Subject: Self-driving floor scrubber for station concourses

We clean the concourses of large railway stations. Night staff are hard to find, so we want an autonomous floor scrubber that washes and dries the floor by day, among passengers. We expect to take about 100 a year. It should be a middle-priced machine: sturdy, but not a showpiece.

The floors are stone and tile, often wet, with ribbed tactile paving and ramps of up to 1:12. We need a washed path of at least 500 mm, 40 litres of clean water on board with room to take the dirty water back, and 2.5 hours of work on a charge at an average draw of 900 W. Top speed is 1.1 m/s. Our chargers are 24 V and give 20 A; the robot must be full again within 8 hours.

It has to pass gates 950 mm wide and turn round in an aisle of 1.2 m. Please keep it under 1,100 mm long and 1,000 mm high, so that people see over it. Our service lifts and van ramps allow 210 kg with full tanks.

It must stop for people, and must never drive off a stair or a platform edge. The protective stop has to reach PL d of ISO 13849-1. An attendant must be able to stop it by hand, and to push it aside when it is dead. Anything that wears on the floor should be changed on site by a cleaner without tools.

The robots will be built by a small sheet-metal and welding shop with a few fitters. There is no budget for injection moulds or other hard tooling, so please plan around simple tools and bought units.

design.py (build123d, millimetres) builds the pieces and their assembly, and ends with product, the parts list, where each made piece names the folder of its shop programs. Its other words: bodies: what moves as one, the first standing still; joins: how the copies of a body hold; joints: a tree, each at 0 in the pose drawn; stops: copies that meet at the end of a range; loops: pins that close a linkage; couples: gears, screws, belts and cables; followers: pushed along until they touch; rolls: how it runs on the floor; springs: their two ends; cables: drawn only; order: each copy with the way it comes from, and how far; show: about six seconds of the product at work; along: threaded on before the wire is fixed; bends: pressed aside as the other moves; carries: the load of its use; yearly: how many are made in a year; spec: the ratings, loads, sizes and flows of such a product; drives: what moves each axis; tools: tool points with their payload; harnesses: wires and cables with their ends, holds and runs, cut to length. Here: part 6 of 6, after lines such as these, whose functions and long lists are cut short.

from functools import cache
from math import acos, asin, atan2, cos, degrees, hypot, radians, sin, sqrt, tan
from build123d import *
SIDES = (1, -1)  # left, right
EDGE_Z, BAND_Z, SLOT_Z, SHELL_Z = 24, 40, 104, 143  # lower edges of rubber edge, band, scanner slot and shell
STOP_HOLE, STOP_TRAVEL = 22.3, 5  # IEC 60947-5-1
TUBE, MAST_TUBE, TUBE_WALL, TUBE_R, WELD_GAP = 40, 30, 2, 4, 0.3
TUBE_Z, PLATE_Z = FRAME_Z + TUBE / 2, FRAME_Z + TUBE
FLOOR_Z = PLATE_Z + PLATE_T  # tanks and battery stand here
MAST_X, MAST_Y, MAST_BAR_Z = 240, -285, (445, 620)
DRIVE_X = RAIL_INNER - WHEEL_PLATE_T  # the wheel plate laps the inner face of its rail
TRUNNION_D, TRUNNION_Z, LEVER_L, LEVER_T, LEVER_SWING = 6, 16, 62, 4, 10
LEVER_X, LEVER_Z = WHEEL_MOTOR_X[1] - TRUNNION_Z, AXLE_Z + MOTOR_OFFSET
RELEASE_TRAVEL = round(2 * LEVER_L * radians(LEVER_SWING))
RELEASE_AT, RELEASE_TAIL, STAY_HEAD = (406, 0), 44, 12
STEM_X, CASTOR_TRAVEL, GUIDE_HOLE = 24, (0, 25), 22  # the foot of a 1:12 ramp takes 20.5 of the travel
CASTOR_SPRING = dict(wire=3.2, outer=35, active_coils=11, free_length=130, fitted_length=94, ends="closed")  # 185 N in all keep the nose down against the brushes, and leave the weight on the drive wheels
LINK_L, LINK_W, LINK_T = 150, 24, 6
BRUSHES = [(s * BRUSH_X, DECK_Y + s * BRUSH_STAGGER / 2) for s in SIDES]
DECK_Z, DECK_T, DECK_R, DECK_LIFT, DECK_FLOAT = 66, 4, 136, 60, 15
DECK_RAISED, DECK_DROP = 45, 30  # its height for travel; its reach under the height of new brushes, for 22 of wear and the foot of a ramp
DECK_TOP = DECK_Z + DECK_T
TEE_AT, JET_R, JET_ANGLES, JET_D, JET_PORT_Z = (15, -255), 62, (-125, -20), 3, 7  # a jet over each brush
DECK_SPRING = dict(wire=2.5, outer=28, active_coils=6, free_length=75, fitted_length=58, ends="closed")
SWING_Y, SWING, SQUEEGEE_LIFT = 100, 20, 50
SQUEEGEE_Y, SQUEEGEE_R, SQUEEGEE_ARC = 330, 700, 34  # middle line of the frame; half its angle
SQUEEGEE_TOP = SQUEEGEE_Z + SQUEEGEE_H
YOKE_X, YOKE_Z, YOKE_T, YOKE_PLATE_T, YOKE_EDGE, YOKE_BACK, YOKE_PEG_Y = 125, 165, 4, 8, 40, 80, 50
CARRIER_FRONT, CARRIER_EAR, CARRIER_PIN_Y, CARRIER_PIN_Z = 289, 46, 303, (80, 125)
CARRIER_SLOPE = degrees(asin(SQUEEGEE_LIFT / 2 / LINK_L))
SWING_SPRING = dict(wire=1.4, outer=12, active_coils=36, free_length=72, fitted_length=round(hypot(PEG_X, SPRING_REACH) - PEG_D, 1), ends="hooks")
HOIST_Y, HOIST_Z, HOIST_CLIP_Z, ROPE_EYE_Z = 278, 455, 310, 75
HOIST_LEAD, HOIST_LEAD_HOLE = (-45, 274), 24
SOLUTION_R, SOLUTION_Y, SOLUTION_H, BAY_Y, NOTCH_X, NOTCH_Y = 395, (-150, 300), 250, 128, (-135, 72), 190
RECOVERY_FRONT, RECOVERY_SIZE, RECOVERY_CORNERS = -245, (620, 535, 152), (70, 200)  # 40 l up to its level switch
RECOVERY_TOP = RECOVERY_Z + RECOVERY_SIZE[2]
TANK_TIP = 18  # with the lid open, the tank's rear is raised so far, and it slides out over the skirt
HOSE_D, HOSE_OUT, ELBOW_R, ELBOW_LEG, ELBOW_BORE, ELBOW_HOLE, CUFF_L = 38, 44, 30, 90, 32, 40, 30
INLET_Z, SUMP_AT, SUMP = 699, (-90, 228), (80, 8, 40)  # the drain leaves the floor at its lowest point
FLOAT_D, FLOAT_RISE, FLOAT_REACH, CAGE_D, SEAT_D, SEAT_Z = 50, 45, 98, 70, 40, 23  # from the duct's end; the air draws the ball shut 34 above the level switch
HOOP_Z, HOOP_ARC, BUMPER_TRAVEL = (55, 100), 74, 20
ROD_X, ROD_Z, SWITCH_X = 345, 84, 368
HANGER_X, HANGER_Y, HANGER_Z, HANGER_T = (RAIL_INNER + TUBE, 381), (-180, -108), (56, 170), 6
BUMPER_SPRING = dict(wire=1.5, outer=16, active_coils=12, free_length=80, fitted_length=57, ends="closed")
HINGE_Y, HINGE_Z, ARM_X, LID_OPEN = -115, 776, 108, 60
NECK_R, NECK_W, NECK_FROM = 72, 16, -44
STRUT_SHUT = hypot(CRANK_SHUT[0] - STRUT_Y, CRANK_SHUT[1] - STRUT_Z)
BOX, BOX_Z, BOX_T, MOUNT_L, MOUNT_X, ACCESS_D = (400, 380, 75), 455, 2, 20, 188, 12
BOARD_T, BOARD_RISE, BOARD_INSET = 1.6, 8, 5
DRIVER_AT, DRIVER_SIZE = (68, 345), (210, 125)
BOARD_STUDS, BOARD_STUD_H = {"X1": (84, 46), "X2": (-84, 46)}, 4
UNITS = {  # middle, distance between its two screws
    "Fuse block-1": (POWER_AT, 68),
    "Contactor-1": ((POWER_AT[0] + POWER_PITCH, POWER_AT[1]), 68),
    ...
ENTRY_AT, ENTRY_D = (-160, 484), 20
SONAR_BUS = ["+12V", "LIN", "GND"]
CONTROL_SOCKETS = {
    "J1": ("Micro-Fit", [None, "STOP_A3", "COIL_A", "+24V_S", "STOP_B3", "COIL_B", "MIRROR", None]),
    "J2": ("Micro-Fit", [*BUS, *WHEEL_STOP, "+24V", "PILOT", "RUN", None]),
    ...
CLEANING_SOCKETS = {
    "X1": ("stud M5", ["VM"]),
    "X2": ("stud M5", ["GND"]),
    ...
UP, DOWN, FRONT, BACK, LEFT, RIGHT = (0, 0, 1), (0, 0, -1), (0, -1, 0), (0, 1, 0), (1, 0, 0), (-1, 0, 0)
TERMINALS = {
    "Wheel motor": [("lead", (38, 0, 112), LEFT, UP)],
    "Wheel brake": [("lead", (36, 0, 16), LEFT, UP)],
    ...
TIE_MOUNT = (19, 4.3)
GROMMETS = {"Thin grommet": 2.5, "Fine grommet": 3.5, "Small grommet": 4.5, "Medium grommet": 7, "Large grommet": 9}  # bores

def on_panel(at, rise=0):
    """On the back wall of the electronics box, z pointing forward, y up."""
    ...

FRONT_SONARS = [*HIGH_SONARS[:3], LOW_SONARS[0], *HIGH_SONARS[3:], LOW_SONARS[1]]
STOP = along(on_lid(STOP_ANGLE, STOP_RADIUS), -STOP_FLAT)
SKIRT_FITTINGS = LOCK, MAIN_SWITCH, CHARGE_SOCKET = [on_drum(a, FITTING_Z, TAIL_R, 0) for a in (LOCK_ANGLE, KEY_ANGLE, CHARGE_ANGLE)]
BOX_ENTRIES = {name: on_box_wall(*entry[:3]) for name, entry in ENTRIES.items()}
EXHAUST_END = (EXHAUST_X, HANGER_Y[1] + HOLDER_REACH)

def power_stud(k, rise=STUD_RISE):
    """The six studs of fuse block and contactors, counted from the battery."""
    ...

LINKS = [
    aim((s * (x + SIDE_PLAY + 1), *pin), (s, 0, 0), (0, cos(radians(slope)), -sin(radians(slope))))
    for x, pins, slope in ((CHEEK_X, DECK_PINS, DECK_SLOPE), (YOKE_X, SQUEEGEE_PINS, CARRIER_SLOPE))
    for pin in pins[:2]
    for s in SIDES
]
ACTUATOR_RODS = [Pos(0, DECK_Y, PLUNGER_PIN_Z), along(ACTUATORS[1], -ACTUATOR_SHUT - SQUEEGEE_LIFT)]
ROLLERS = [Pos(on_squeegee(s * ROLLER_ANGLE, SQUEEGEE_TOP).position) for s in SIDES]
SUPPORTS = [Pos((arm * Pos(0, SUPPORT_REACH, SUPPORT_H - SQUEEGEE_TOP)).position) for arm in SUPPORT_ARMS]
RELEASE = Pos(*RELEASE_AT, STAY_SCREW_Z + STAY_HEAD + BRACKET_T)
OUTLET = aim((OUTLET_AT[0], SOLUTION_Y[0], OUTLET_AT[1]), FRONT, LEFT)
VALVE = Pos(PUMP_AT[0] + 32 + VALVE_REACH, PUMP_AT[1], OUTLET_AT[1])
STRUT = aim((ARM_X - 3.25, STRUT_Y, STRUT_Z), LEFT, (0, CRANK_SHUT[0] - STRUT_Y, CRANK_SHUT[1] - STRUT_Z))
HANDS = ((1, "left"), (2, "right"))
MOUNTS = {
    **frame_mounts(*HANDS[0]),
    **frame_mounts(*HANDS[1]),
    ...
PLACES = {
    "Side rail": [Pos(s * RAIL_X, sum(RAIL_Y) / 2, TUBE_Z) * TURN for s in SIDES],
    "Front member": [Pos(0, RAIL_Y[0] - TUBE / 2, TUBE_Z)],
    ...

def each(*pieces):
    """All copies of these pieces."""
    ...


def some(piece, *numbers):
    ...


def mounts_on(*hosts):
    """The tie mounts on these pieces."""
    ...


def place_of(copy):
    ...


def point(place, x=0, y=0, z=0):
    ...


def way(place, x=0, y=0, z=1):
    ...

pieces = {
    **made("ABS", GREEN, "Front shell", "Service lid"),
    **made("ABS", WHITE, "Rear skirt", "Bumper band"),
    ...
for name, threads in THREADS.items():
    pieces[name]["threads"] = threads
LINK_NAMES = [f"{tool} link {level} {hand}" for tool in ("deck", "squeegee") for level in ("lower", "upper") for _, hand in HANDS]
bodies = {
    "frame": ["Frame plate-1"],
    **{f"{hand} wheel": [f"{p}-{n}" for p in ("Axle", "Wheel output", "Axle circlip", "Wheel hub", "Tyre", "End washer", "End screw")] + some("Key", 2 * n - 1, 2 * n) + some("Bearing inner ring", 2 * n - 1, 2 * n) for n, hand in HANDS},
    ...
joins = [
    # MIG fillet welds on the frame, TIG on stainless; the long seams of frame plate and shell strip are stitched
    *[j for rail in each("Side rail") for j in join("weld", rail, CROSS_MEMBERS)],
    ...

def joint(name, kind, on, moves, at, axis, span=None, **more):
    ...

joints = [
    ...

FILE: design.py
    joint("deck lift", "slide", "deck actuator", "deck actuator rod", point(ACTUATOR_RODS[0]), UP, (-DECK_DROP, DECK_LIFT), after={"deck float": 0}),  # below 0 it loads the spring and follows worn bristles; at the top it sheds the brushes
    *[joint(f"{hand} brush", "hinge", "deck", f"{hand} brush", (*at, DECK_TOP), UP) for at, (_, hand) in zip(BRUSHES, HANDS)],
    joint("squeegee pivot", "hinge", LINK_NAMES[4], "squeegee", point(LINKS[4], LINK_L), LEFT),
    joint("squeegee lift", "slide", "frame", "squeegee actuator rod", point(ACTUATOR_RODS[1]), UP, (0, SQUEEGEE_LIFT)),  # in work the rod runs out 25 more and the rope hangs slack
    *[joint(f"{hand} roller", "hinge", "squeegee", f"{hand} roller", point(at), UP) for at, (_, hand) in zip(ROLLERS, HANDS)],
    *[joint(f"{hand} support swivel", "hinge", "squeegee", f"{hand} support fork", point(at), UP) for at, (_, hand) in zip(SUPPORTS, HANDS)],
    *[joint(f"{hand} support wheel", "hinge", f"{hand} support fork", f"{hand} support wheel", point(at), LEFT) for at, (_, hand) in zip(PLACES["Support wheel"], HANDS)],
    joint("bumper", "slide", "frame", "bumper", (ROD_X, HANGER_Y[0], ROD_Z), BACK, (0, BUMPER_TRAVEL)),
    *[joint(f"{hand} switch", "slide", "frame", f"{hand} switch", point(at), BACK, (0, BUMPER_TRAVEL)) for at, (_, hand) in zip(PLACES["Switch plunger"], HANDS)],
    joint("float", "slide", "frame", "float", point(place_of("Float ball-1")), UP, (0, FLOAT_RISE), holds_by="load"),
    joint("lid", "hinge", "frame", "lid", (ARM_X, HINGE_Y, HINGE_Z), LEFT, (0, LID_OPEN), after={"lid lock": 90}, holds_by=["Lid arm-1", "Lid stop-1"]),  # the gas spring presses them together
    joint("lid lock", "hinge", "frame", "lid lock", point(LOCK), way(LOCK, *DOWN), (0, 90), holds_by=each("Lock barrel", "Lock body")),
    joint("main switch", "hinge", "frame", "main switch", point(MAIN_SWITCH), way(MAIN_SWITCH), (0, 90), holds_by=each("Switch barrel", "Main switch")),
    joint("stop button", "slide", "lid", "stop button", point(STOP), way(STOP, *DOWN), (0, STOP_TRAVEL), holds_by=each("Stop head", "Stop body")),
    joint("gas spring pivot", "hinge", "frame", "gas spring", point(STRUT), LEFT),
    joint("gas spring", "slide", "gas spring", "gas spring rod", point(STRUT), way(STRUT, *LEFT), holds_by=each("Gas spring rod", "Gas spring tube")),
]

loops = [
    *[{"between": [LINK_NAMES[k], "deck" if k < 4 else "squeegee"], "at": point(LINKS[k], LINK_L), "axis": LEFT} for k in (1, 2, 3, 5, 6, 7)],
    {"between": ["deck actuator rod", "plunger"], "at": point(ACTUATOR_RODS[0]), "axis": LEFT},
    {"between": ["gas spring rod", "lid"], "at": point(STRUT, STRUT_SHUT), "axis": LEFT},
]

stops = [
    {"joint": name, "at": at, "between": pair}
    for name, at, *pair in (
        ("castor springing", CASTOR_TRAVEL[0], "End washer-3", "Castor guide-3"),
        ("castor springing", CASTOR_TRAVEL[1], "Castor stem-1", "Castor guide-1"),
        ("squeegee swing", SWING, "Swing yoke-1", "Swing stop-2"),
        ("squeegee swing", -SWING, "Swing yoke-1", "Swing stop-1"),
        ("deck float", 0, "Plunger washer-1", "Deck bridge-1"),
        ("deck float", DECK_FLOAT, "Plunger-1", "Plunger guide-1"),
        ("bumper", 0, "Rod clip-1", "Bumper hanger-1"),
        ("bumper", BUMPER_TRAVEL, "Bumper web-1", "Bumper hanger-1"),
        ("lid", 0, "Service lid-1", "Rear skirt-1"),
        ("lid", LID_OPEN, "Lid arm-1", "Lid stop-1"),
    )
]

springs = [
    {"copy": copy, "from": [start, point(place_of(copy))], "to": [end, point(place_of(copy), z=sizes["fitted_length"])]}
    for piece, sizes, start, end in (("Castor spring", CASTOR_SPRING, "castor slide", "frame"), ("Deck spring", DECK_SPRING, "deck", "plunger"),
                                     ("Swing spring", SWING_SPRING, "yoke", "frame"), ("Bumper spring", BUMPER_SPRING, "bumper", "frame"))
    for copy in each(piece)
]


def put(copies, source=None, travel=60):
    return {"put": [copies] if isinstance(copies, str) else copies, **({"from": list(source), "travel": travel} if source else {})}


def led(copies, *moves):
    """Put along several straight moves, given from its place outward."""
    return {**put(copies), "path": [list(move) for move in moves]}


def axial(copies, travel=40, direction=UP):
    """Each copy comes from a direction of its own place; those from one side share a step."""
    sides = {}
    for copy in copies:
        sides.setdefault(tuple(way(place_of(copy), *direction)), []).append(copy)
    return [put(together, side, travel) for side, together in sides.items()]


def clipped(copies):
    return axial(copies, 14, RIGHT)


def stuck_on(*hosts):
    return axial(mounts_on(*hosts), 10)


def group(name, *steps):
    return {"group": name, "steps": list(steps)}


def wheel_steps(n):
    s = SIDES[n - 1]
    out, inward, inner, outer = (s, 0, 0), (-s, 0, 0), 2 * n - 1, 2 * n
    return [
        group(f"axle {n}", put(f"Bearing housing-{n}"), put([f"Bearing outer ring-{outer}", f"Bearing inner ring-{outer}"], out), put(f"Axle-{n}", out, 110),
              put([f"Bearing outer ring-{inner}", f"Bearing inner ring-{inner}"], inward, 70), put(f"Axle circlip-{n}", inward), put(f"Shaft seal-{n}", out), put(some("Key", inner, outer), UP)),
        group(f"wheel {n}", put(f"Wheel hub-{n}"), put(f"Tyre-{n}", inward, 80)),
        put([f"Wheel {part}-{n}" for part in ("gearhead", "output", "motor", "brake", "encoder")] + [f"Brake lever-{n}"], DOWN, 250),
        put(f"@axle {n}", out, 200),
        *axial(each("Housing bolt")[4 * n - 4 : 4 * n]),
        put(f"@wheel {n}", out, 150),
        *end_steps(n),
    ]


def end_steps(*numbers):
    return axial(some("End washer", *numbers)) + axial(some("End screw", *numbers))


def link_steps(n, *moves):
    return [group(f"link {n}", put(f"Link-{n}"), *axial(some("Link bush", 2 * n - 1, 2 * n))), led(f"@link {n}", way(LINKS[n - 1], z=14), *moves)]


def drop_steps(*numbers):
    return [step for n in numbers for step in axial([f"Drop sensor-{n}", f"Drop lens-{n}"]) + axial(some("Drop sensor screw", 2 * n - 1, 2 * n))]


order = [
    group("hinge bar", put("Mast bar-2"), put(each("Bar sleeve"), UP)),
    group("mast", put("Mast bar-1"), put("Actuator lug-1", DOWN), put("Vacuum shelf-1", BACK), put("Mast post-1", LEFT), put("@hinge bar", RIGHT), put("Mast post-2", RIGHT)),
    group("nose", put("Nose plate-1"), put("Shell strip-1", FRONT), put(each("Step bracket"), DOWN)),
    group("frame", put("Swing member-1"), put(each("Swing pin", "Swing stop"), DOWN), put("Side rail-1", LEFT), put("Side rail-2", RIGHT), put(each("Front member", "Middle member", "Rear member"), UP),
          put(each("Wheel plate", "Bumper hanger", "Nose cheek", "Frame peg", "Ejector finger", "Ejector arm"), DOWN), put(each("Hanger stay"), DOWN),
          put(each("Castor sleeve"), UP), put("Castor shoe-1", DOWN), put("@nose", FRONT), put("Frame plate-1", UP),
          *axial(each("Shell bracket", "Skirt stay")), put(each("Drop bracket"), DOWN), put(each("Hoist post", "Release tab"), UP), put("@mast", UP)),
    put("@frame"),
    put("Plate grommet-1", UP),
    *[led(copy, way(place_of(copy), z=10), (0, 0, -200)) for copy in mounts_on("Side rail")],
    *stuck_on("Front member", "Middle member", "Rear member", "Nose plate", "Mast post", "Mast bar", "Skirt stay"),
    # drives and castors
    *wheel_steps(1),
    *wheel_steps(2),
    *axial(each("Castor guide"), 40, DOWN),
    group("castor slide", put("Castor shoe-2"), put(each("Castor stem"), UP)),
    put(each("Castor spring"), DOWN, 160),
    put("@castor slide", DOWN, 320),
    *end_steps(3, 4),
    *[put([f"Castor {part}-{n}" for part in ("plate", "fork", "wheel")], DOWN) for n in (1, 2)],
    *axial(each("Castor screw")),
    # brush deck
    group("deck", put("Deck plate-1"), put(each("Deck cheek"), UP), put("Deck bridge-1", FRONT), put(each("Plunger guide", "Water tee", "Water jet"), UP), put("Deck spring-1", UP), put("Plunger-1", UP, 120),
          led("Plunger washer-1", (0, 0, -15), (0, 150, 0)), led("Plunger nut-1", (0, 0, -12), (0, 150, 0)),
          *[put([f"Brush {part}-{n}" for part in ("gearhead", "shaft", "motor")], UP) for n in (1, 2)], *axial(each("Brush motor screw")), put(each("Brush hub"), DOWN), put(each("Brush ring"), DOWN),
          *axial(some("End washer", 6, 7)), *axial(each("Hub screw")), *axial(each("Side wiper")), *axial(each("Wiper strip")), *axial(each("Wiper screw")), put(some("Long pin", 3, 4), RIGHT, 120)),
    put(some("Long pin", 1, 2), LEFT, 120),
    put("@deck", DOWN, 300),
    *[step for n in (1, 2) for step in link_steps(n)],
    led(["Actuator-1", "Actuator rod-1"], (0, 40, 0), (0, 0, 450)),
    *[led(pin, (45, 0, 0), (0, 0, 500)) for pin in some("Eye pin", 1, 3)],
    *clipped(some("Eye pin clip", 1, 3)),
    *[step for n in (3, 4) for step in link_steps(n, (0, 0, 100), (0, 60, 0), (0, 0, 400))],
    *clipped(each("Long pin clip")),
    # squeegee linkage
    group("yoke", put("Swing yoke-1"), put(each("Yoke boss", "Yoke peg"), UP), put(each("Yoke ear"), DOWN), *axial(each("Yoke bush")), *axial(some("Short pin", 1, 2, 3, 4), 20, DOWN)),
    put("@yoke", DOWN, 220),
    *end_steps(5),
    put(each("Swing spring"), FRONT, 14),
    group("carrier", put("Squeegee carrier-1"), put("Rope eye-1", UP)),
    *[step for n in (5, 6) for step in link_steps(n)],
    *axial(each("Pitch link"), 14),
    put("@carrier", BACK, 120),
    *axial(some("Short pin", 5, 6, 7, 8), 20, DOWN),
    *clipped(each("Short pin clip")),
    group("hoist", put(["Actuator-2", "Actuator rod-2"]), put("Actuator clip-1", DOWN, 140)),
    led("@hoist", (0, 0, -26), (0, 160, 0)),
    *axial(["Eye pin-2"], 40, DOWN),
    *clipped(["Eye pin clip-2"]),
    *axial(each("Clip screw")),
    # bumper mounts and low sensors
    *axial(each("Rod bush"), 8),
    *[led([f"Bumper switch-{n}", f"Switch plunger-{n}"], (0, 32.5, 0), (0, 0, -100)) for n in (1, 2)],
    *axial(some("Switch nut", 1, 2), 50),
    put(each("Bumper spring"), DOWN),
    put(each("Rod washer"), DOWN),
    *[step for n in (1, 2) for step in (group(f"rod {n}", put(f"Bumper rod-{n}"), put(f"Bumper buffer-{n}", BACK, 130)), led(f"@rod {n}", (0, -80, 0), (0, 0, -100)))],
    *clipped(each("Rod clip")),
    *drop_steps(3, 4),
    group("scanner", put("Scanner-1"), put("Scanner bracket-1", UP), *axial(some("Scanner screw", 1, 2))),
    put("@scanner", UP, 150),
    *axial(some("Scanner screw", 3, 4)),
    *axial(each("Step sensor"), 20, RIGHT),
    *axial(each("Step sensor screw"), 20),
    # battery, tanks and plumbing
    put("Battery tray-1", UP),
    put("Battery-1", UP, 400),
    group("strap", put("Battery strap-1"), put(each("Battery pad"), DOWN, 230)),
    put("@strap", UP, 400),
    *axial(each("Strap bolt")),
    led(each("Strap nut"), (0, 0, -12), (0, 38, 0), (0, 0, -240)),
    *axial(each("Rubber mount")),
    *axial(each("Mount bolt")),
    group("electronics", put("Electronics box-1"), put(each("Clinch nut", "Board standoff"), BACK), put("Entry grommet-1", FRONT), *axial(each(*GROMMETS), 10),
          put(each("Control board", "Cleaning board") + list(UNITS), FRONT),
          *axial(each("Board screw", "Unit screw")), *axial(each("Busbar", "Cover post"))),
    group("solution tank", put("Solution tank-1"), put(some("Tank insert", 1, 2, 3, 4), DOWN), *axial(["Outlet barb-1", "Drain boss-1", "Fill neck-1", "Level boss-1"]),
          *axial(["Level switch-1", "Drain screw-1", "Feed hose-1"]), *axial(each("Feed hose clip"), 60)),
    put("@solution tank", UP, 450),
    *axial(each("Tank washer"), 20),
    *axial(each("Tank bolt"), 20),
    put(each("Release switch", "Release plunger"), DOWN, 20),
    put("Switch nut-3", UP),
    put(each("Release body", "Release handle"), UP),
    group("pump", put("Pump-1"), put("Strainer-1", RIGHT), put("Water valve-1", LEFT)),
    led("@pump", (0, -18.5, 0), (0, 0, 400)),
    *axial(each("Pump screw")),
    led(each("Pump nut"), (0, 0, -60), (0, -55, 0), (-250, 0, 0)),
    group("vacuum", put("Vacuum motor-1"), put("Vacuum gasket-1", UP)),
    put("@vacuum", UP, 300),
    *axial(each("Vacuum screw")),
    put("Hose holder-2", LEFT),
    led("Holder screw-2", (0, -25, 0), (80, 0, 0)),
    put("Hose clip-1", DOWN, 30),
    {**put("Exhaust hose-1"), "in_place": "threaded"},
    group("fill cap", put("Fill cap-1"), put("Fill gasket-1", DOWN)),
    put("@fill cap", UP),

    # skin
    group("hinge", put("Hinge plate-1"), put(each("Hinge post"), UP), put("Strut post-1", UP), *axial(each("Lid switch", "Lid stop")), *axial(each("Lid stop nut")),
          *stuck_on("Hinge plate", "Hinge post")),
    put("@hinge", UP),
    *axial(each("Hinge bolt"), 60),
    led(each("Hinge nut"), (0, 0, -14), (0, -200, 0)),
    put("@electronics", FRONT, 150),
    *axial(each("Box screw")),
    *axial(each("Stud nut")),
    group("skirt", put("Rear skirt-1"), put("Skirt fork-1", FRONT), *axial(each("Sonar")[len(FRONT_SONARS) :]), *axial(each("Charge socket", "Main switch", "Switch barrel", "Lock body", "Lock barrel")),
          *axial(each("Skirt nut") + each("Sonar nut")[len(FRONT_SONARS) :]), *axial(each("Lock hook"), 20, DOWN), *axial(["Hook screw-1", "Hose holder-1"]), *axial(["Holder screw-1"]), *stuck_on("Rear skirt")),
    put("@skirt", UP, 780),
    *axial(each("Skirt washer")),
    *axial(each("Skirt screw")),
    group("recovery tank", put("Recovery tank-1"), put(each("Standpipe", "Tank stay"), DOWN, 170), put("Air duct-1", FRONT, 30), put("Pipe bend-1", UP),
          *axial(each("Inlet elbow", "Tank elbow") + ["Level boss-2"]), *axial(["Level switch-2"]),
          led(each("Float cage", "Float ball"), (0, 22, 0), (0, 0, 150)), led("Debris basket-1", (0, -26, 0), (0, 0, 150))),  # both through the hatch
    {**led("@recovery tank", (0, 700, round(700 * tan(radians(TANK_TIP))))), "turn": {"at": [0, RECOVERY_FRONT, RECOVERY_TOP], "axis": LEFT, "angle": TANK_TIP}},
    group("hatch", put("Hatch cover-1"), put(each("Hatch spigot", "Hatch gasket"), DOWN)),
    put("@hatch", UP),
    put("Hose clip-2", BACK, 30),
    put("Drain hose-1", BACK, 160),
    put("Hose plug-1", UP),
    group("lid", put("Lid bridge-1"), put("Lid arm-1", LEFT), put("Lid arm-2", RIGHT), *axial(each("Arm bush", "Arm screw")), put("Service lid-1", UP, 220), put(each("Lid keeper", "Lid tongue"), FRONT),
          *axial(each("Handle", "Touchscreen")), *axial(each("Stop body", "Stop head"), 60), *axial(each("Handle screw", "Screen nut", "Stop nut"), 50), *stuck_on("Service lid", "Lid bridge")),
    led("@lid", (0, 10, 0), (0, 0, 200)),
    *axial(each("Hinge pin"), 20, DOWN),
    *clipped(each("Hinge pin clip")),
    put(each("Gas spring tube", "Gas spring rod"), UP, 110),
    *axial(each("Strut screw"), 20),
    group("cover", put("Electronics cover-1"), put("Cover gasket-1", BACK)),
    put("@cover", FRONT),
    *axial(each("Cover screw")),
    group("beacon", put("Beacon base-1"), *axial(["Beacon-1", "Crown nut-1"])),
    group("camera", put("Sensor housing-1"), *axial(["Camera-1", "Crown nut-2"])),
    group("shell", put("Front shell-1"), *axial(each("Lamp holder"), 40, DOWN), *axial(each("Sonar")[: len(FRONT_SONARS)] + each("Flank lamp", "Nose plug")), put("@beacon", UP), put("@camera", UP),
          *axial(each("Sonar nut")[: len(FRONT_SONARS)] + each("Lamp nut", "Crown screw")), *stuck_on("Front shell")),
    put("@shell", UP, 700),
    *axial(each("Flank washer")),
    *axial(each("Shell screw", "Flank screw")),
    group("band", put("Bumper band-1"), *axial(each("Sensor pod"))),
    group("bumper", put("Bumper hoop-1"), put(each("Bumper web"), BACK), put(each("Web grommet"), UP), put("Bumper edge-1", DOWN), *drop_steps(1, 2), put("@band", FRONT, 380), *axial(each("Band screw"))),
    put("@bumper", FRONT, 380),
    *[led(pin, (0, 0, 38.5), (s * 100, -50, 0)) for s, pin in zip(SIDES, each("Bumper pin"))],  # through the scanner slot
    # what is changed by hand; the brushes slide in from behind, between wheel and rear castor, and the raised deck comes down on them
    led("Strainer bowl-1", (0, 0, -75), (50, -50, 0), (0, 0, -105)),
    *[led([f"Brush block-{n}", f"Bristles-{n}"], (0, 0, -DECK_RAISED), (0, 110 - y, 0), (s * 30, 80, 0), (s * 60, 400, 0)) for n, s, (_, y) in zip((1, 2), SIDES, BRUSHES)][::-1],
    group("squeegee", put("Squeegee frame-1"), put("Suction stub-1", UP), put(each("End seal"), DOWN), put("Front blade-1", FRONT), put("Front clamp band-1", FRONT), put("Rear blade-1", BACK), put("Rear clamp band-1", BACK),
          *axial(each("Blade screw", "End roller", "Support arm")), *axial(each("Roller screw", "Support screw"), 60),
          *[put([f"Support {part}-{n}" for part in ("stem", "fork", "wheel")], DOWN) for n in (1, 2)], *axial(each("Support nut"))),
    put("@squeegee", BACK, 320),
    *axial(each("Knob sleeve")),
    *axial(each("Knob spring")),
    *axial(each("Star knob")),
]


# ================================================================ Wiring

LABELLED = "a label on plug and socket"


def terminal(copy, k=0, **more):
    """A socket or lead of a bought unit."""
    kind, at, out, row = TERMINALS[copy.rpartition("-")[0]][k]
    place = place_of(copy)
    return {"on": copy, "by": kind, "at": point(place, *at), "out": way(place, *out), "row": way(place, *row), "keyed": LABELLED, **more}


def control(ref):
    return {"board": "Control board-1", "ref": ref}


def cleaning(ref, **more):
    return {"board": "Cleaning board-1", "ref": ref, "keyed": LABELLED, **more}


def lug(copy, size, face, out):
    return {"on": copy, "by": f"ring M{size}", "at": point(face), "out": list(out), "row": way(face)}


def board_lug(ref, out):
    # the M5 screw that comes with the board's terminal is left out
    x, z = BOARD_STUDS[ref]
    return lug("Cleaning board-1", 5, on_panel((DRIVER_AT[0] + x, DRIVER_AT[1] + z), BOARD_RISE + BOARD_T + BOARD_STUD_H), out)


def inline(kind, at, out, mate, row=LEFT, **more):
    return {"by": kind, "at": at, "out": list(out), "row": list(row), "mates": mate, **more}


def battery_plug(out, mate):
    """It lies on the recovery tank, in reach under the lid, and is joined once the electronics are covered. Its contacts for 16 mm2 bear 120 A."""
    return later("Cover screw-1", inline("SB50", [-215, -35, RECOVERY_TOP + 9], out, mate, BACK, amps=120))


def later(step, end):
    return {**end, "after": step}


def in_box(x, z, rise):
    return point(on_panel((x, z), rise))


def tie(copy, at, direction):
    return {"tie": copy, "at": list(at), "along": list(direction)}


def colour(net):
    return next((c for start, c in (("GND", "black"), ("PC_0V", "black"), ("+5V", "orange"), (("+", "VM", "PC_12V"), "red"), ("CAN_H", "yellow"), ("CAN_L", "green"), ("STOP", "violet"), (("WHEEL_A", "DECK_A", "HOIST_A", "ENCODER_A"), "brown")) if net.startswith(start)), "blue")


def wires(start, end, nets, size, amps, first=1):
    """One wire for each net: from pin first onward at the start, from pin 1 onward at the end."""
    return [[net, f"{start}.{first + k}", f"{end}.{k + 1}", f"AWG{size} silicone {colour(net)}", amps] for k, net in enumerate(nets) if net]


def tapped(ref, first, count, end, size, amps, table=CONTROL_SOCKETS):
    """Wires from some pins of a board's socket."""
    return wires("board", end, table[ref][1][first - 1 : first - 1 + count], size, amps, first)


def actuator_wires(ref):
    """Two for the motor, three for the Hall sensor."""
    return tapped(ref, 1, 2, "unit", 20, 3, CLEANING_SOCKETS) + tapped(ref, 1, 5, "unit", 26, 0.02, CLEANING_SOCKETS)[2:]


def cordset(ref, first, count, end, amps):
    """A moulded M8 lead, cut to length and crimped into the board's plug. IEC 60947-5-2: 1 brown supply, 2 white test input, 3 blue 0 V, 4 black output; a switch has its contacts on 1-2 and 3-4."""
    pins = [(pin, shade) for pin, shade in enumerate(("brown", "white", "blue", "black"), 1) if count == 4 or pin != 2]
    cores = [[CONTROL_SOCKETS[ref][1][k - 1], str(k), str(pin), shade, amps] for k, (pin, shade) in enumerate(pins, first)]
    return {"kind": f"{count}x0.14 PUR sensor cable", "d": 3.6, "from": "board", "to": end, "cores": cores}


def scanner_lead(ref, first):
    cores = [[CONTROL_SOCKETS[ref][1][first + k - 1], str(first + k), str(k + 1), shade, 0.25 if k < 2 else 0.01] for k, shade in enumerate(("brown", "blue", "red", "yellow", "violet", "grey"))]
    return {"kind": "6x0.14 PUR sensor cable", "d": 4.6, "from": "board", "to": "scanner", "cores": cores}


def sonar_chain(*stops):
    return [wire for start, end in zip(stops, stops[1:]) for wire in wires(start, end, SONAR_BUS, 28, 0.16)]


def covered(cover, *via):
    return {"via": list(via), "cover": cover}


POST_FRONT = MAST_Y - MAST_TUBE / 2 - 3
TIE_RISE = {"bar": 8, "corner": 5.6, "right rail": 4.5, "right rear": 4, "drive": 4, "charge": 4, "post head": 4}  # half the bundle
HOLDS = {
    **{name: tie(copy, point(place, z=TIE_MOUNT[1] + next((rise for word, rise in TIE_RISE.items() if word in name), 2.6)), way(place, *LEFT)) for copy, (name, (_, place)) in zip(each("Tie mount"), MOUNTS.items())},
    **{f"{hand} post {k}": tie(f"Mast post-{n}", (s * (MAST_X + 7), POST_FRONT - 3, z), UP) for s, (n, hand) in zip(SIDES, HANDS) for k, z in ((1, 410), (2, 310))},
    **{f"{name} entry": {"by": copy, "at": point(place, z=-BOX_T / 2), "along": way(place)} for name, place in BOX_ENTRIES.items() for copy in each(*GROMMETS) if place_of(copy) is place},
    "coils": {"at": in_box(-52, 506, 52), "along": [0.6, 0, -0.8]},
    "crown fork": {"at": [-15, -172, 758], "along": list(UP)},
    "data post": tie("Mast post-1", (MAST_X - 8, POST_FRONT, 335), UP),
    "bar 2": tie("Mast bar-1", (70, MAST_Y, MAST_BAR_Z[0] - 18), LEFT),
    "key fork": {"at": in_box(-118, 514, 58), "along": list(LEFT)},
    "wheel fork": {"at": in_box(-70, 328, 60), "along": list(LEFT)},
    "feed entry": {"by": "Entry grommet-1", "at": in_box(*ENTRY_AT, -BOX_T / 2), "along": list(FRONT)},
    "spoke": tie("Lid arm-2", (4 - ARM_X, HINGE_Y + 45 * cos(radians(NECK_FROM)), HINGE_Z + 45 * sin(radians(NECK_FROM))), (0, cos(radians(NECK_FROM)), sin(radians(NECK_FROM)))),
}


def harness(name, after, ends, runs, wires=(), cables=()):
    stops = [stop for run in runs for stop in (run["via"] if isinstance(run, dict) else run)]
    return {"name": name, "after": after, "ends": ends, "holds": {stop: HOLDS[stop] for stop in stops if isinstance(stop, str) and stop not in ends}, "runs": runs, "wires": list(wires), "cables": list(cables)}


def wheel_harness(n, hand, *from_driver):
    s = SIDES[n - 1]
    ends = {"power": terminal("Wheel driver-1", 2 * n - 1), "signal": terminal("Wheel driver-1", 2 * n), **{part: terminal(f"Wheel {part}-{n}") for part in ("motor", "brake", "encoder")}}
    runs = [
        *from_driver,
        covered("braid", f"{hand} drive 1", 155, f"{hand} drive 2", 190, [s * 235, -95, 198], f"{hand} drive 3"),
        *[[f"{hand} drive 3", length, part] for part, length in (("motor", 75), ("brake", 100), ("encoder", 135))],
    ]
    return harness(f"{hand.title()} wheel", BOX_ON, ends, runs, wires("power", "motor", ["WHEEL_A", "WHEEL_B"], 14, 10) + wires("signal", "brake", ["+24V_BRAKE", "BRAKE"], 22, 0.5)
                   + wires("signal", "encoder", ["+5V_ENCODER", "GND", "ENCODER_A", "ENCODER_B"], 26, 0.05, 3))


def shell_runs(hand):
    return [
        ["brow", 165, f"{hand} nose 1", 65, f"{hand} 1"],
        covered("sleeve", f"{hand} 1", 155, f"{hand} nose 2", 70, f"{hand} 2"),
        covered("sleeve", f"{hand} 2", 155, f"{hand} nose 3", 65, f"{hand} 3"),
        covered("sleeve", f"{hand} 3", 150, f"{hand} nose 4", 165, f"{hand} nose 5", 75, f"{hand} 4"),
        covered("sleeve", "brow", 110, f"{hand} brow 1", 140, f"{hand} brow 2", 175, f"{hand} lamp"),
    ]


BOX_BUILT, BOX_ON, BUMPER_ON = "Cover post-1", "Box screw-1", "Bumper pin-1"
WIDE_CUPS = {"mm2": 6}  # XT60 with 4.3 mm solder cups
SHELL_PLUG, CAMERA_PLUG = [-20, -215, 735], [40, -225, 735]
SHELL_NETS, LIGHTS = CONTROL_SOCKETS["J5"][1], ("left lamp", "right lamp", "beacon")

# Rails:   battery 24 V, 100 A fuse inside -> plug -> 80 A fuse -> two contactors in series -> VM, 65 A, on the cleaning board, fused there 30 A (wheels, 6 mm2), 3 x 20 A (AWG12), 7.5 A (lifts), 2 A (water)
#          VM is clamped, and is precharged from +24V through 100 ohms before the contactors close
#          +24V logic, 5 A fuse ahead of the contactors -> main switch -> both boards, converter; 1.1 A -> wheel driver; +24V_S, 1.5 A -> scanner, screen, lamps, step, drop and lid sensors
#          PC_12V, 2.5 A, from the converter -> computer; +12V, 1 A, and +5V, 1 A, from regulators on the boards -> sonars, level and Hall sensors
# Drives:  wheel motors, brakes and encoders on the wheel driver (Left wheel, Right wheel); brushes and vacuum on the cleaning board's J2 to J4;
#          both actuators with their Hall sensors on its H-bridges at J7 and J8; pump and valve at J9
# Sensors: sonars on the control board's LIN bus (Shell loom, Tail sonars); step, drop, bumper, low level and the scanner's safety lead on Left loom and Right loom; lid and high level on Top sensors;
#          scanner data and camera on the computer, which commands boards, wheel driver and screen over CAN; 120 ohms at J6 of each board end that bus
# Stop:    two channels, fed through the charge socket's pilot contact, each through the brake release's switch (Release lead), the button (Lid loom) and both bumper switches
#          to one contactor and one brake relay, and back through one output of the scanner and the watchdog of its own controller; both controllers read and test all step and drop sensors;
#          the two relays in series feed +24V_BRAKE, 1.5 A, which enables the wheel driver and is the only supply of the brakes;
#          BACK_OFF bridges the bumper switches, never the button, for two seconds, and meanwhile lets the wheel driver run in reverse only
harnesses = [
    # electronics box and main switch
    harness("Logic supply", "Skirt screw-1", {"board": control("J2"), "driver": cleaning("J5"), "fuse": terminal("Fuse block-1"), "key": terminal("Main switch-1"), "pilot": terminal("Charge socket-1", 1)},
            [covered("twisted", "board", 185, in_box(84, 480, 55), in_box(68, 412, 55), "driver"), ["board", 230, in_box(50, 508, 62), in_box(-60, 512, 66), "key fork"], ["fuse", 60, "key fork"],
             covered("braid", "key fork", 165, in_box(-165, 560, 64), in_box(-172, 612, 50), "key entry", 160, [-255, -330, 570], "key post", 320, [-335, -205, 525], "key stay", 170, "key skirt 1", 135, "key skirt 2", 110, "key"), ["key skirt 2", 70, "pilot"]],
            tapped("J2", 1, 2, "driver", 20, 4) + tapped("J2", 1, 6, "driver", 24, 1)[2:] + tapped("J2", 8, 2, "pilot", 24, 0.4)
            + [["+24V_FUSED", "fuse.1", "key.1", "AWG20 silicone red", 4], ["+24V", "key.2", "board.7", "AWG20 silicone red", 4]]),
    harness("Contactor coils", BOX_BUILT, {"board": control("J1"), "a": terminal("Contactor-1"), "b": terminal("Contactor-2")},
            [["board", 35, "coils"], ["coils", 41, "a"], ["coils", 110, in_box(10, 492, 54), "b"]],
            tapped("J1", 2, 3, "a", 24, 0.2) + tapped("J1", 5, 3, "b", 24, 0.2) + [["MIRROR_LINK", "a.4", "b.4", "AWG24 silicone white", 0.01]]),
    harness("Converter lead", BOX_BUILT, {"board": control("J3"), "unit": terminal("Converter-1")}, [["board", 90, in_box(-98, 630, 38), "unit"]], tapped("J3", 1, 4, "unit", 20, 1.7)),
    harness("Computer lead", BOX_BUILT, {"board": control("J4"), "unit": terminal("Computer-1")}, [covered("twisted", "board", 60, in_box(90, 515, 36), "unit")], tapped("J4", 1, 4, "unit", 24, 1.7)),
    harness("Wheel feed", BOX_BUILT, {"board": cleaning("J1", **WIDE_CUPS), "unit": terminal("Wheel driver-1", **WIDE_CUPS)}, [["board", 80, in_box(-45, 301, 60), "unit"]],
            [[net, f"board.{pin}", f"unit.{pin}", f"6 mm2 silicone {colour(net)}", 20] for pin, net in enumerate(CLEANING_SOCKETS["J1"][1], 1)]),
    harness("Wheel bus", BOX_BUILT, {"board": cleaning("J6"), "unit": terminal("Wheel driver-1", 5)}, [covered("twisted", "board", 60, in_box(-45, 345, 42), "unit")], tapped("J6", 1, 6, "unit", 24, 1.1, CLEANING_SOCKETS)),
    # battery
    harness("Battery lead", "Hinge bolt-1", {"pack": terminal("Battery-1", 1, pitch=10), "plug": battery_plug(LEFT, "Main feed.plug")},
            [covered("braid", "pack", 375, [-112, -215, 418], [-125, -258, 490], "battery bar", 295, [-155, -235, 672], [-140, -100, 666], "plug")],
            [["BATTERY", "pack.1", "plug.1", "16 mm2 silicone red", 69], ["GND", "pack.2", "plug.2", "16 mm2 silicone black", 69]]),
    harness("Main feed", BOX_ON, {"plug": battery_plug(RIGHT, "Battery lead.plug"), "fuse": lug("Fuse block-1", 6, power_stud(0), (-0.85, 0, 0.53)), "board": board_lug("X2", (-0.9, 0, 0.44))},
            [covered("braid", "plug", 320, [-290, -90, 666], [-208, -235, 672], "feed bar", 190, [-175, -260, 520], "feed entry"),
             ["feed entry", 74, "fuse"], ["feed entry", 215, in_box(-160, 445, 35), in_box(-110, 414, 32), "board"]],
            [["BATTERY", "plug.1", "fuse.1", "16 mm2 silicone red", 69], ["GND", "plug.2", "board.1", "16 mm2 silicone black", 69]]),
    harness("Motor supply", BOX_ON, {"contactor": lug("Contactor-2", 6, power_stud(5), (0.8, 0, -0.6)), "board": board_lug("X1", (-0.8, 0, 0.6))},
            [["contactor", 108, "board"]], [["VM", "contactor.1", "board.1", "16 mm2 silicone red", 65]]),
    harness("Charge lead", "Skirt screw-1", {"socket": terminal("Charge socket-1"), "battery": terminal("Battery-1", **WIDE_CUPS)},
            [covered("braid", "socket", 130, "charge skirt", 170, "charge stay", 340, [-352, -160, 545], "charge post", 305, [-120, -205, 455], "battery")], wires("socket", "battery", ["GND", "+CHARGE"], 10, 20)),
    # drives
    wheel_harness(*HANDS[0], ["power", 51, "wheel fork"], ["signal", 75, "wheel fork"], covered("braid", "wheel fork", 275, in_box(110, 332, 60), "left wheel entry", 120, "left drive 1")),
    wheel_harness(*HANDS[1], ["power", 52, "right wheel entry"], ["signal", 55, "right wheel entry"], covered("braid", "right wheel entry", 120, "right drive 1")),
    harness("Left brush", BOX_ON, {"board": cleaning("J3", **WIDE_CUPS), "motor": terminal("Brush motor-1")},
            [["board", 45, "left brush entry", 79, "left brush drive"], covered("braid", "left brush drive", 175, [70, -250, 290], "motor")], tapped("J3", 1, 2, "motor", 12, 14, CLEANING_SOCKETS)),
    harness("Right brush", BOX_ON, {"board": cleaning("J2", **WIDE_CUPS), "motor": terminal("Brush motor-2")},
            [["board", 45, "right brush entry", 90, "right brush drive"], covered("braid", "right brush drive", 170, [-25, -260, 295], "motor")],
            [["BRUSH_R", "board.1", "motor.2", "AWG12 silicone blue", 14], ["VM_BRUSH_R", "board.2", "motor.1", "AWG12 silicone red", 14]]),  # crossed, so that it turns against the left brush
    harness("Vacuum", BOX_ON, {"board": cleaning("J4", **WIDE_CUPS), "motor": terminal("Vacuum motor-1", **WIDE_CUPS)},
            [["board", 45, "vacuum entry", 85, "vacuum drive"], covered("braid", "vacuum drive", 165, [135, -250, 295], "motor")], tapped("J4", 1, 2, "motor", 12, 16.5, CLEANING_SOCKETS)),
    harness("Deck actuator", BOX_ON, {"board": cleaning("J7"), "unit": terminal("Actuator-1")},
            [covered("sleeve", "board", 43, "deck entry", 150, [218, -310, 400], "deck lift", 100, "bar 2", 245, [40, -220, 385], [34, -160, 312], "unit")], actuator_wires("J7")),
    harness("Squeegee actuator", BOX_ON, {"board": cleaning("J8"), "unit": terminal("Actuator-2")},
            [covered("sleeve", "board", 43, "hoist entry", 105, "hoist", 115, [300, -318, 238], "hoist 1", 235, "left rail 2", 250, "left rail 3", 170, [305, 252, 236], "left rear", 190, "hoist 2", 180, [*HOIST_LEAD, PLATE_Z], "unit")],
            actuator_wires("J8")),
    harness("Pump and valve", BOX_ON, {"board": cleaning("J9"), "pump": terminal("Pump-1"), "valve": terminal("Water valve-1")},
            [covered("braid", "board", 190, in_box(-70, 375, 36), "pump entry", 85, "water"), ["water", 95, "pump"], ["water", 145, [-250, -225, 335], "valve"]],
            tapped("J9", 1, 2, "pump", 24, 1, CLEANING_SOCKETS) + tapped("J9", 3, 2, "valve", 24, 0.2, CLEANING_SOCKETS)),
    harness("Water hose", "Pump screw-1", {"valve": terminal("Water valve-1", 1), "tee": terminal("Water tee-1")},
            [["valve", 565, [-170, -235, 390], [-40, -255, 375], [*TEE_AT, 270], "tee"]], cables=[{"kind": "PU hose", "d": 8, "from": "valve", "to": "tee"}]),
    *[harness(f"{hand.title()} jet hose", "Wiper screw-1", {"tee": terminal("Water tee-1", n), "jet": terminal(f"Water jet-{n}")}, [["tee", length, "jet"]], cables=[{"kind": "PU hose", "d": 6, "from": "tee", "to": "jet"}])
      for (n, hand), length in zip(HANDS, (76, 65))],
    # sensors on the frame
    harness("Left loom", BOX_ON, {"board": {**control("J9"), "fitted_in_place": True}, "bumper": terminal("Bumper switch-1"), "drop": later(BUMPER_ON, terminal("Drop sensor-1", exit=UP)), "level": terminal("Level switch-1"),
                                  "scanner": terminal("Scanner-1"), "step": terminal("Step sensor-1")},
            [["board", 130, in_box(140, 574, 52), "left loom entry", 205, "left post 1", 105, "left post 2", 155, [240, -355, 228], "left corner", 135, [312, -262, 210], "left rail 1", 150, [335, -165, 190], "bumper"],
             ["left post 2", 150, [285, -270, 275], "level"], ["left corner", 165, [295, -300, 160], "drop"], ["left corner", 210, [170, -325, 185], "step"],
             ["left post 2", 245, [215, -365, 240], [160, -395, 200], "scanner power", 145, [35, -404, 235], "scanner"]],
            cables=[cordset("J9", 1, 4, "bumper", 0.2), cordset("J9", 5, 4, "drop", 0.03), cordset("J9", 9, 4, "step", 0.03), cordset("J9", 13, 3, "level", 0.02), scanner_lead("J9", 16)]),
    harness("Right loom", BOX_ON, {"board": control("J10"), "bumper": terminal("Bumper switch-2"), "drop 2": later(BUMPER_ON, terminal("Drop sensor-2", exit=UP)),
                                   **{f"drop {n}": terminal(f"Drop sensor-{n}") for n in (3, 4)}, "step": terminal("Step sensor-2")},
            [["board", 130, in_box(-135, 538, 48), "right loom entry", 150, "right post 1", 105, "right post 2", 160, [-240, -355, 228], "right corner", 140, [-305, -270, 202], "right rail 1", 185, "right rail 2", 250,
              "right rail 3", 170, [-305, 252, 230], "right rear", 140, "rear drop 1", 135, "rear drop 2", 120, "drop 3"],
             ["right corner", 165, [-290, -305, 160], "drop 2"], ["right corner", 210, [-170, -325, 185], "step"], ["right rail 1", 150, [-335, -165, 190], "bumper"], ["right rear", 150, "drop 4"]],
            cables=[cordset("J10", 1, 4, "bumper", 0.2), *[cordset("J10", 5 + 4 * k, 4, end, 0.03) for k, end in enumerate(("drop 2", "step", "drop 3", "drop 4"))]]),
    harness("Release lead", BOX_ON, {"board": control("J11"), "switch": terminal("Release switch-1")},
            [["board", 165, in_box(130, 618, 60), "release entry", 115, "release post", 320, [335, -190, 580], "switch"]], cables=[cordset("J11", 1, 4, "switch", 0.2)]),
    harness("Scanner data", BOX_ON, {"computer": terminal("Computer-1", 1), "scanner": terminal("Scanner-1", 1)},
            [["computer", 60, "data entry", 95, "data post", 280, [222, -372, 262], [175, -410, 200], "scanner data", 140, [35, -420, 232], "scanner"]], cables=[{"kind": "Cat6 slim patch cable", "d": 3.8, "from": "computer", "to": "scanner"}]),
    harness("Top sensors", BOX_ON, {"board": control("J7"), "switch": terminal("Lid switch-1"), "level": later("Hose clip-2", terminal("Level switch-2", exit=FRONT))},
            [["board", 125, in_box(-140, 576, 42), "top sensors entry", 100, "post head", 240, [-225, -240, 720], "switch"], ["post head", 205, [-180, -290, 710], "level post", 255, [-110, -160, 690], "level"]],
            cables=[cordset("J7", 1, 3, "switch", 0.02), cordset("J7", 4, 3, "level", 0.02)]),
    # skin
    harness("Tail sonars", "Skirt screw-1", {"board": control("J8"), **{f"sonar {n}": terminal(f"Sonar-{len(FRONT_SONARS) + n}") for n in (1, 2, 3, 4)}},
            [covered("braid", "board", 140, in_box(-140, 558, 38), "tail entry", 110, "tail", 320, [-330, -200, 535], "stay", 160, "skirt 4", 65, "sonar 4"),
             *[covered("braid", f"sonar {n + 1}", 150, f"skirt span {n}", 145, f"skirt {n}", 65, f"sonar {n}") for n in (3, 2, 1)]],
            sonar_chain("board", "sonar 4", "sonar 3", "sonar 2", "sonar 1")),
    harness("Lid loom", "Strut screw-1", {"board": control("J6"), "screen": terminal("Touchscreen-1"), "stop": terminal("Stop body-1")},
            [covered("braid", "board", 75, "lid entry", 120, [-106, -312, 662], "lid foot", 330, [-25, -275, 700], [-70, -170, 770], "spoke", 115, "bridge", 145, "lid span", 150, "lid"),
             covered("twisted", "lid", 125, [-100, 320, 722], "screen"), covered("sleeve", "lid", 90, [-115, 325, 738], "stop")],
            tapped("J6", 1, 4, "screen", 24, 0.25) + tapped("J6", 5, 4, "stop", 24, 0.2)),
    harness("Shell feed", BOX_ON, {"board": control("J5"), "plug": inline("JST SM 7", SHELL_PLUG, FRONT, "Shell loom.plug")},
            [covered("braid", "board", 60, "shell entry", 135, [62, -310, 658], "shell foot", 145, [-12, -280, 700], "plug")], tapped("J5", 1, 7, "plug", 26, 0.17)),
    harness("Shell loom", "Crown screw-1", {"plug": later("Shell screw-1", inline("JST SM 7", SHELL_PLUG, BACK, "Shell feed.plug")), "beacon": terminal("Beacon-1"), **{f"{hand} lamp": terminal(f"Flank lamp-{n}") for n, hand in HANDS},
                                            **{f"{hand} {k}": terminal(f"Sonar-{4 * n - 4 + k}") for n, hand in HANDS for k in (1, 2, 3, 4)}},
            [covered("braid", "plug", 42, "crown fork", 110, "crown", 305, [0, -410, 720], "brow"), ["crown fork", 70, "beacon"], *shell_runs("left"), *shell_runs("right")],
            [wire for _, hand in HANDS for wire in sonar_chain("plug", *[f"{hand} {k}" for k in (1, 2, 3, 4)])]
            + [[SHELL_NETS[3], start, f"{lamp}.1", "AWG28 silicone red", 0.13] for start, lamp in zip(("plug.4", "beacon.1", "plug.4"), LIGHTS)]
            + [[SHELL_NETS[pin - 1], f"plug.{pin}", f"{lamp}.2", "AWG28 silicone blue", 0.08] for pin, lamp in enumerate(LIGHTS, 5)]),
    harness("Camera feed", BOX_ON, {"computer": terminal("Computer-1", 2), "plug": inline("USB-C", CAMERA_PLUG, FRONT, "Camera lead.plug")},
            [["computer", 63, "camera entry", 120, [110, -310, 660], "camera foot", 135, [35, -285, 700], "plug"]], cables=[{"kind": "USB cable", "d": 3.5, "from": "computer", "to": "plug", "amps": 0.2}]),
    harness("Camera lead", "Crown screw-1", {"plug": later("Shell screw-1", inline("USB-C", CAMERA_PLUG, BACK, "Camera feed.plug")), "camera": terminal("Camera-1")},
            [["plug", 125, "camera"]], cables=[{"kind": "USB cable", "d": 3.5, "from": "plug", "to": "camera", "amps": 0.2}]),
]

BOWDEN_WAY = [["frame", [406, 2, 270], DOWN], ["frame", [360, 58, 200], (-0.8, 0.55, -0.24)], ["frame", [DRIVE_X, 86, LEVER_Z], RIGHT], ["left brake lever", [LEVER_X + LEVER_T / 2, LEVER_L, LEVER_Z], RIGHT]]

product = {
    "name": "Autonomous station floor scrubber",
    "yearly": 100,
    "pieces": pieces,
    "bodies": bodies,
    "joins": joins,
    "joints": joints,
    "loops": loops,
    "stops": stops,
    "springs": springs,
    "bends": [[f"Bumper buffer-{n}", f"{seat}-{n}"] for n, _ in HANDS for seat in ("Rod bush", "Bumper hanger")],
    "followers": [
        *[{"joint": f"{hand} switch", "between": [f"Switch plunger-{n}", "Bumper web-1"], "toward": -1} for n, hand in HANDS],
        {"joint": "release switch", "between": ["Release plunger-1", "Release handle-1"], "toward": 1},
    ],
    "couples": [
        {"follows": "squeegee pivot", "drive": "squeegee lift", "ratio": -2 * CARRIER_SLOPE / SQUEEGEE_LIFT, "cable": True},
        *[{"follows": f"{hand} brake lever", "drive": "brake release", "ratio": LEVER_SWING / RELEASE_TRAVEL, "cable": True} for _, hand in HANDS],
    ],
    "cables": [
        {"d": 3, "finish": "stainless steel", "through": [["squeegee actuator rod", point(ACTUATOR_RODS[1], z=-10), DOWN], ["squeegee", [0, CARRIER_FRONT + 1.5 * YOKE_T, ROPE_EYE_Z + 10], DOWN]]},  # lift rope; its two swaged loops are left out
        {"d": HOSE_OUT, "finish": "grey plastic", "through": [["squeegee", [0, SQUEEGEE_Y, SQUEEGEE_TOP + 15], UP], ["frame", [0, SQUEEGEE_Y, INLET_Z - ELBOW_LEG + CUFF_L], UP]]},  # corrugated stretch hose; its cuffs on stub and elbow are left out
        {"d": 5, "finish": "black plastic", "through": [["frame", point(RELEASE, z=-RELEASE_TAIL), DOWN], *BOWDEN_WAY]},  # the Bowden sheath pushes the left brake lever
        {"d": 1.6, "finish": "stainless steel", "through": [["brake release", point(RELEASE, z=7 - RELEASE_TAIL), DOWN], *BOWDEN_WAY,
                                                             ["right brake lever", [-LEVER_X - LEVER_T / 2, LEVER_L, LEVER_Z], RIGHT]]},  # its wire pulls the right one; ferrule and nipple are left out
    ],
    "harnesses": harnesses,
    "drives": [
        *[{"joint": f"{hand} wheel", "by": [f"Wheel gearhead-{n}", f"Wheel output-{n}"], "rated": 14, "peak": 30, "speed": 630, "brake": True} for n, hand in HANDS],
        *[{"joint": f"{hand} brush", "by": [f"Brush gearhead-{n}", f"Brush shaft-{n}"], "rated": 12, "peak": 20, "speed": 1200} for n, hand in HANDS],
        {"joint": "deck lift", "by": ["Actuator-1", "Actuator rod-1"], "rated": 750, "peak": 750, "speed": 15, "brake": True},
        {"joint": "squeegee lift", "by": ["Actuator-2", "Actuator rod-2"], "rated": 200, "peak": 750, "speed": 25, "brake": True},
    ],
    "tools": [{"on": "Solution tank-1", "at": [0, 90, FLOOR_Z + SOLUTION_H / 2], "payload_kg": 40}],
    "carries": [{"on": ["Solution tank-1"], "newtons": 400}],
    "rolls": {"along": FRONT, "wheels": [["left wheel", "Tyre-1"], ["right wheel", "Tyre-2"], ["front castor wheel", "Castor wheel-1"], ["rear castor wheel", "Castor wheel-2"],
                                         *[[f"{hand} support wheel", f"Support wheel-{n}"] for n, hand in HANDS]]},
    "order": order,
    "show": [
        {"move": {"roll": 600, "left brush": -2400, "right brush": 2400}, "seconds": 2, "steady": True},
        {"move": {"roll": 900, "left brush": -3600, "right brush": 3600, "squeegee swing": 15, "deck lift": -8, "deck float": 8}, "seconds": 1, "steady": True},
        {"move": {"roll": 1200, "left brush": -4680, "right brush": 4680, "squeegee swing": 0, "deck lift": 0, "deck float": 0}, "seconds": 1, "steady": True},
        {"move": {"deck lift": DECK_RAISED, "deck float": 0, "squeegee lift": SQUEEGEE_LIFT, "lid lock": 90}, "seconds": 4},
        {"move": {"lid": LID_OPEN}, "seconds": 1},
    ],
    "spec": {
        "size": [860, 970, 870],  # over bumper and drain hose
        "grams": 138000,
        "volts": 24,
        "watts": 900,
        "run_hours": 2.5,
        "flows": [
            {"of": "water", "bar": 0.03, "in": point(OUTLET, z=2), "out": point(VALVE, z=24), "bore": 6},
            {"of": "air", "bar": 0.05, "in": [0, SQUEEGEE_Y, INLET_Z - ELBOW_LEG + 5], "out": [*EXHAUST_END, BAND_Z + 5], "bore": 20},  # suction: this much below the atmosphere
        ],
    },
}
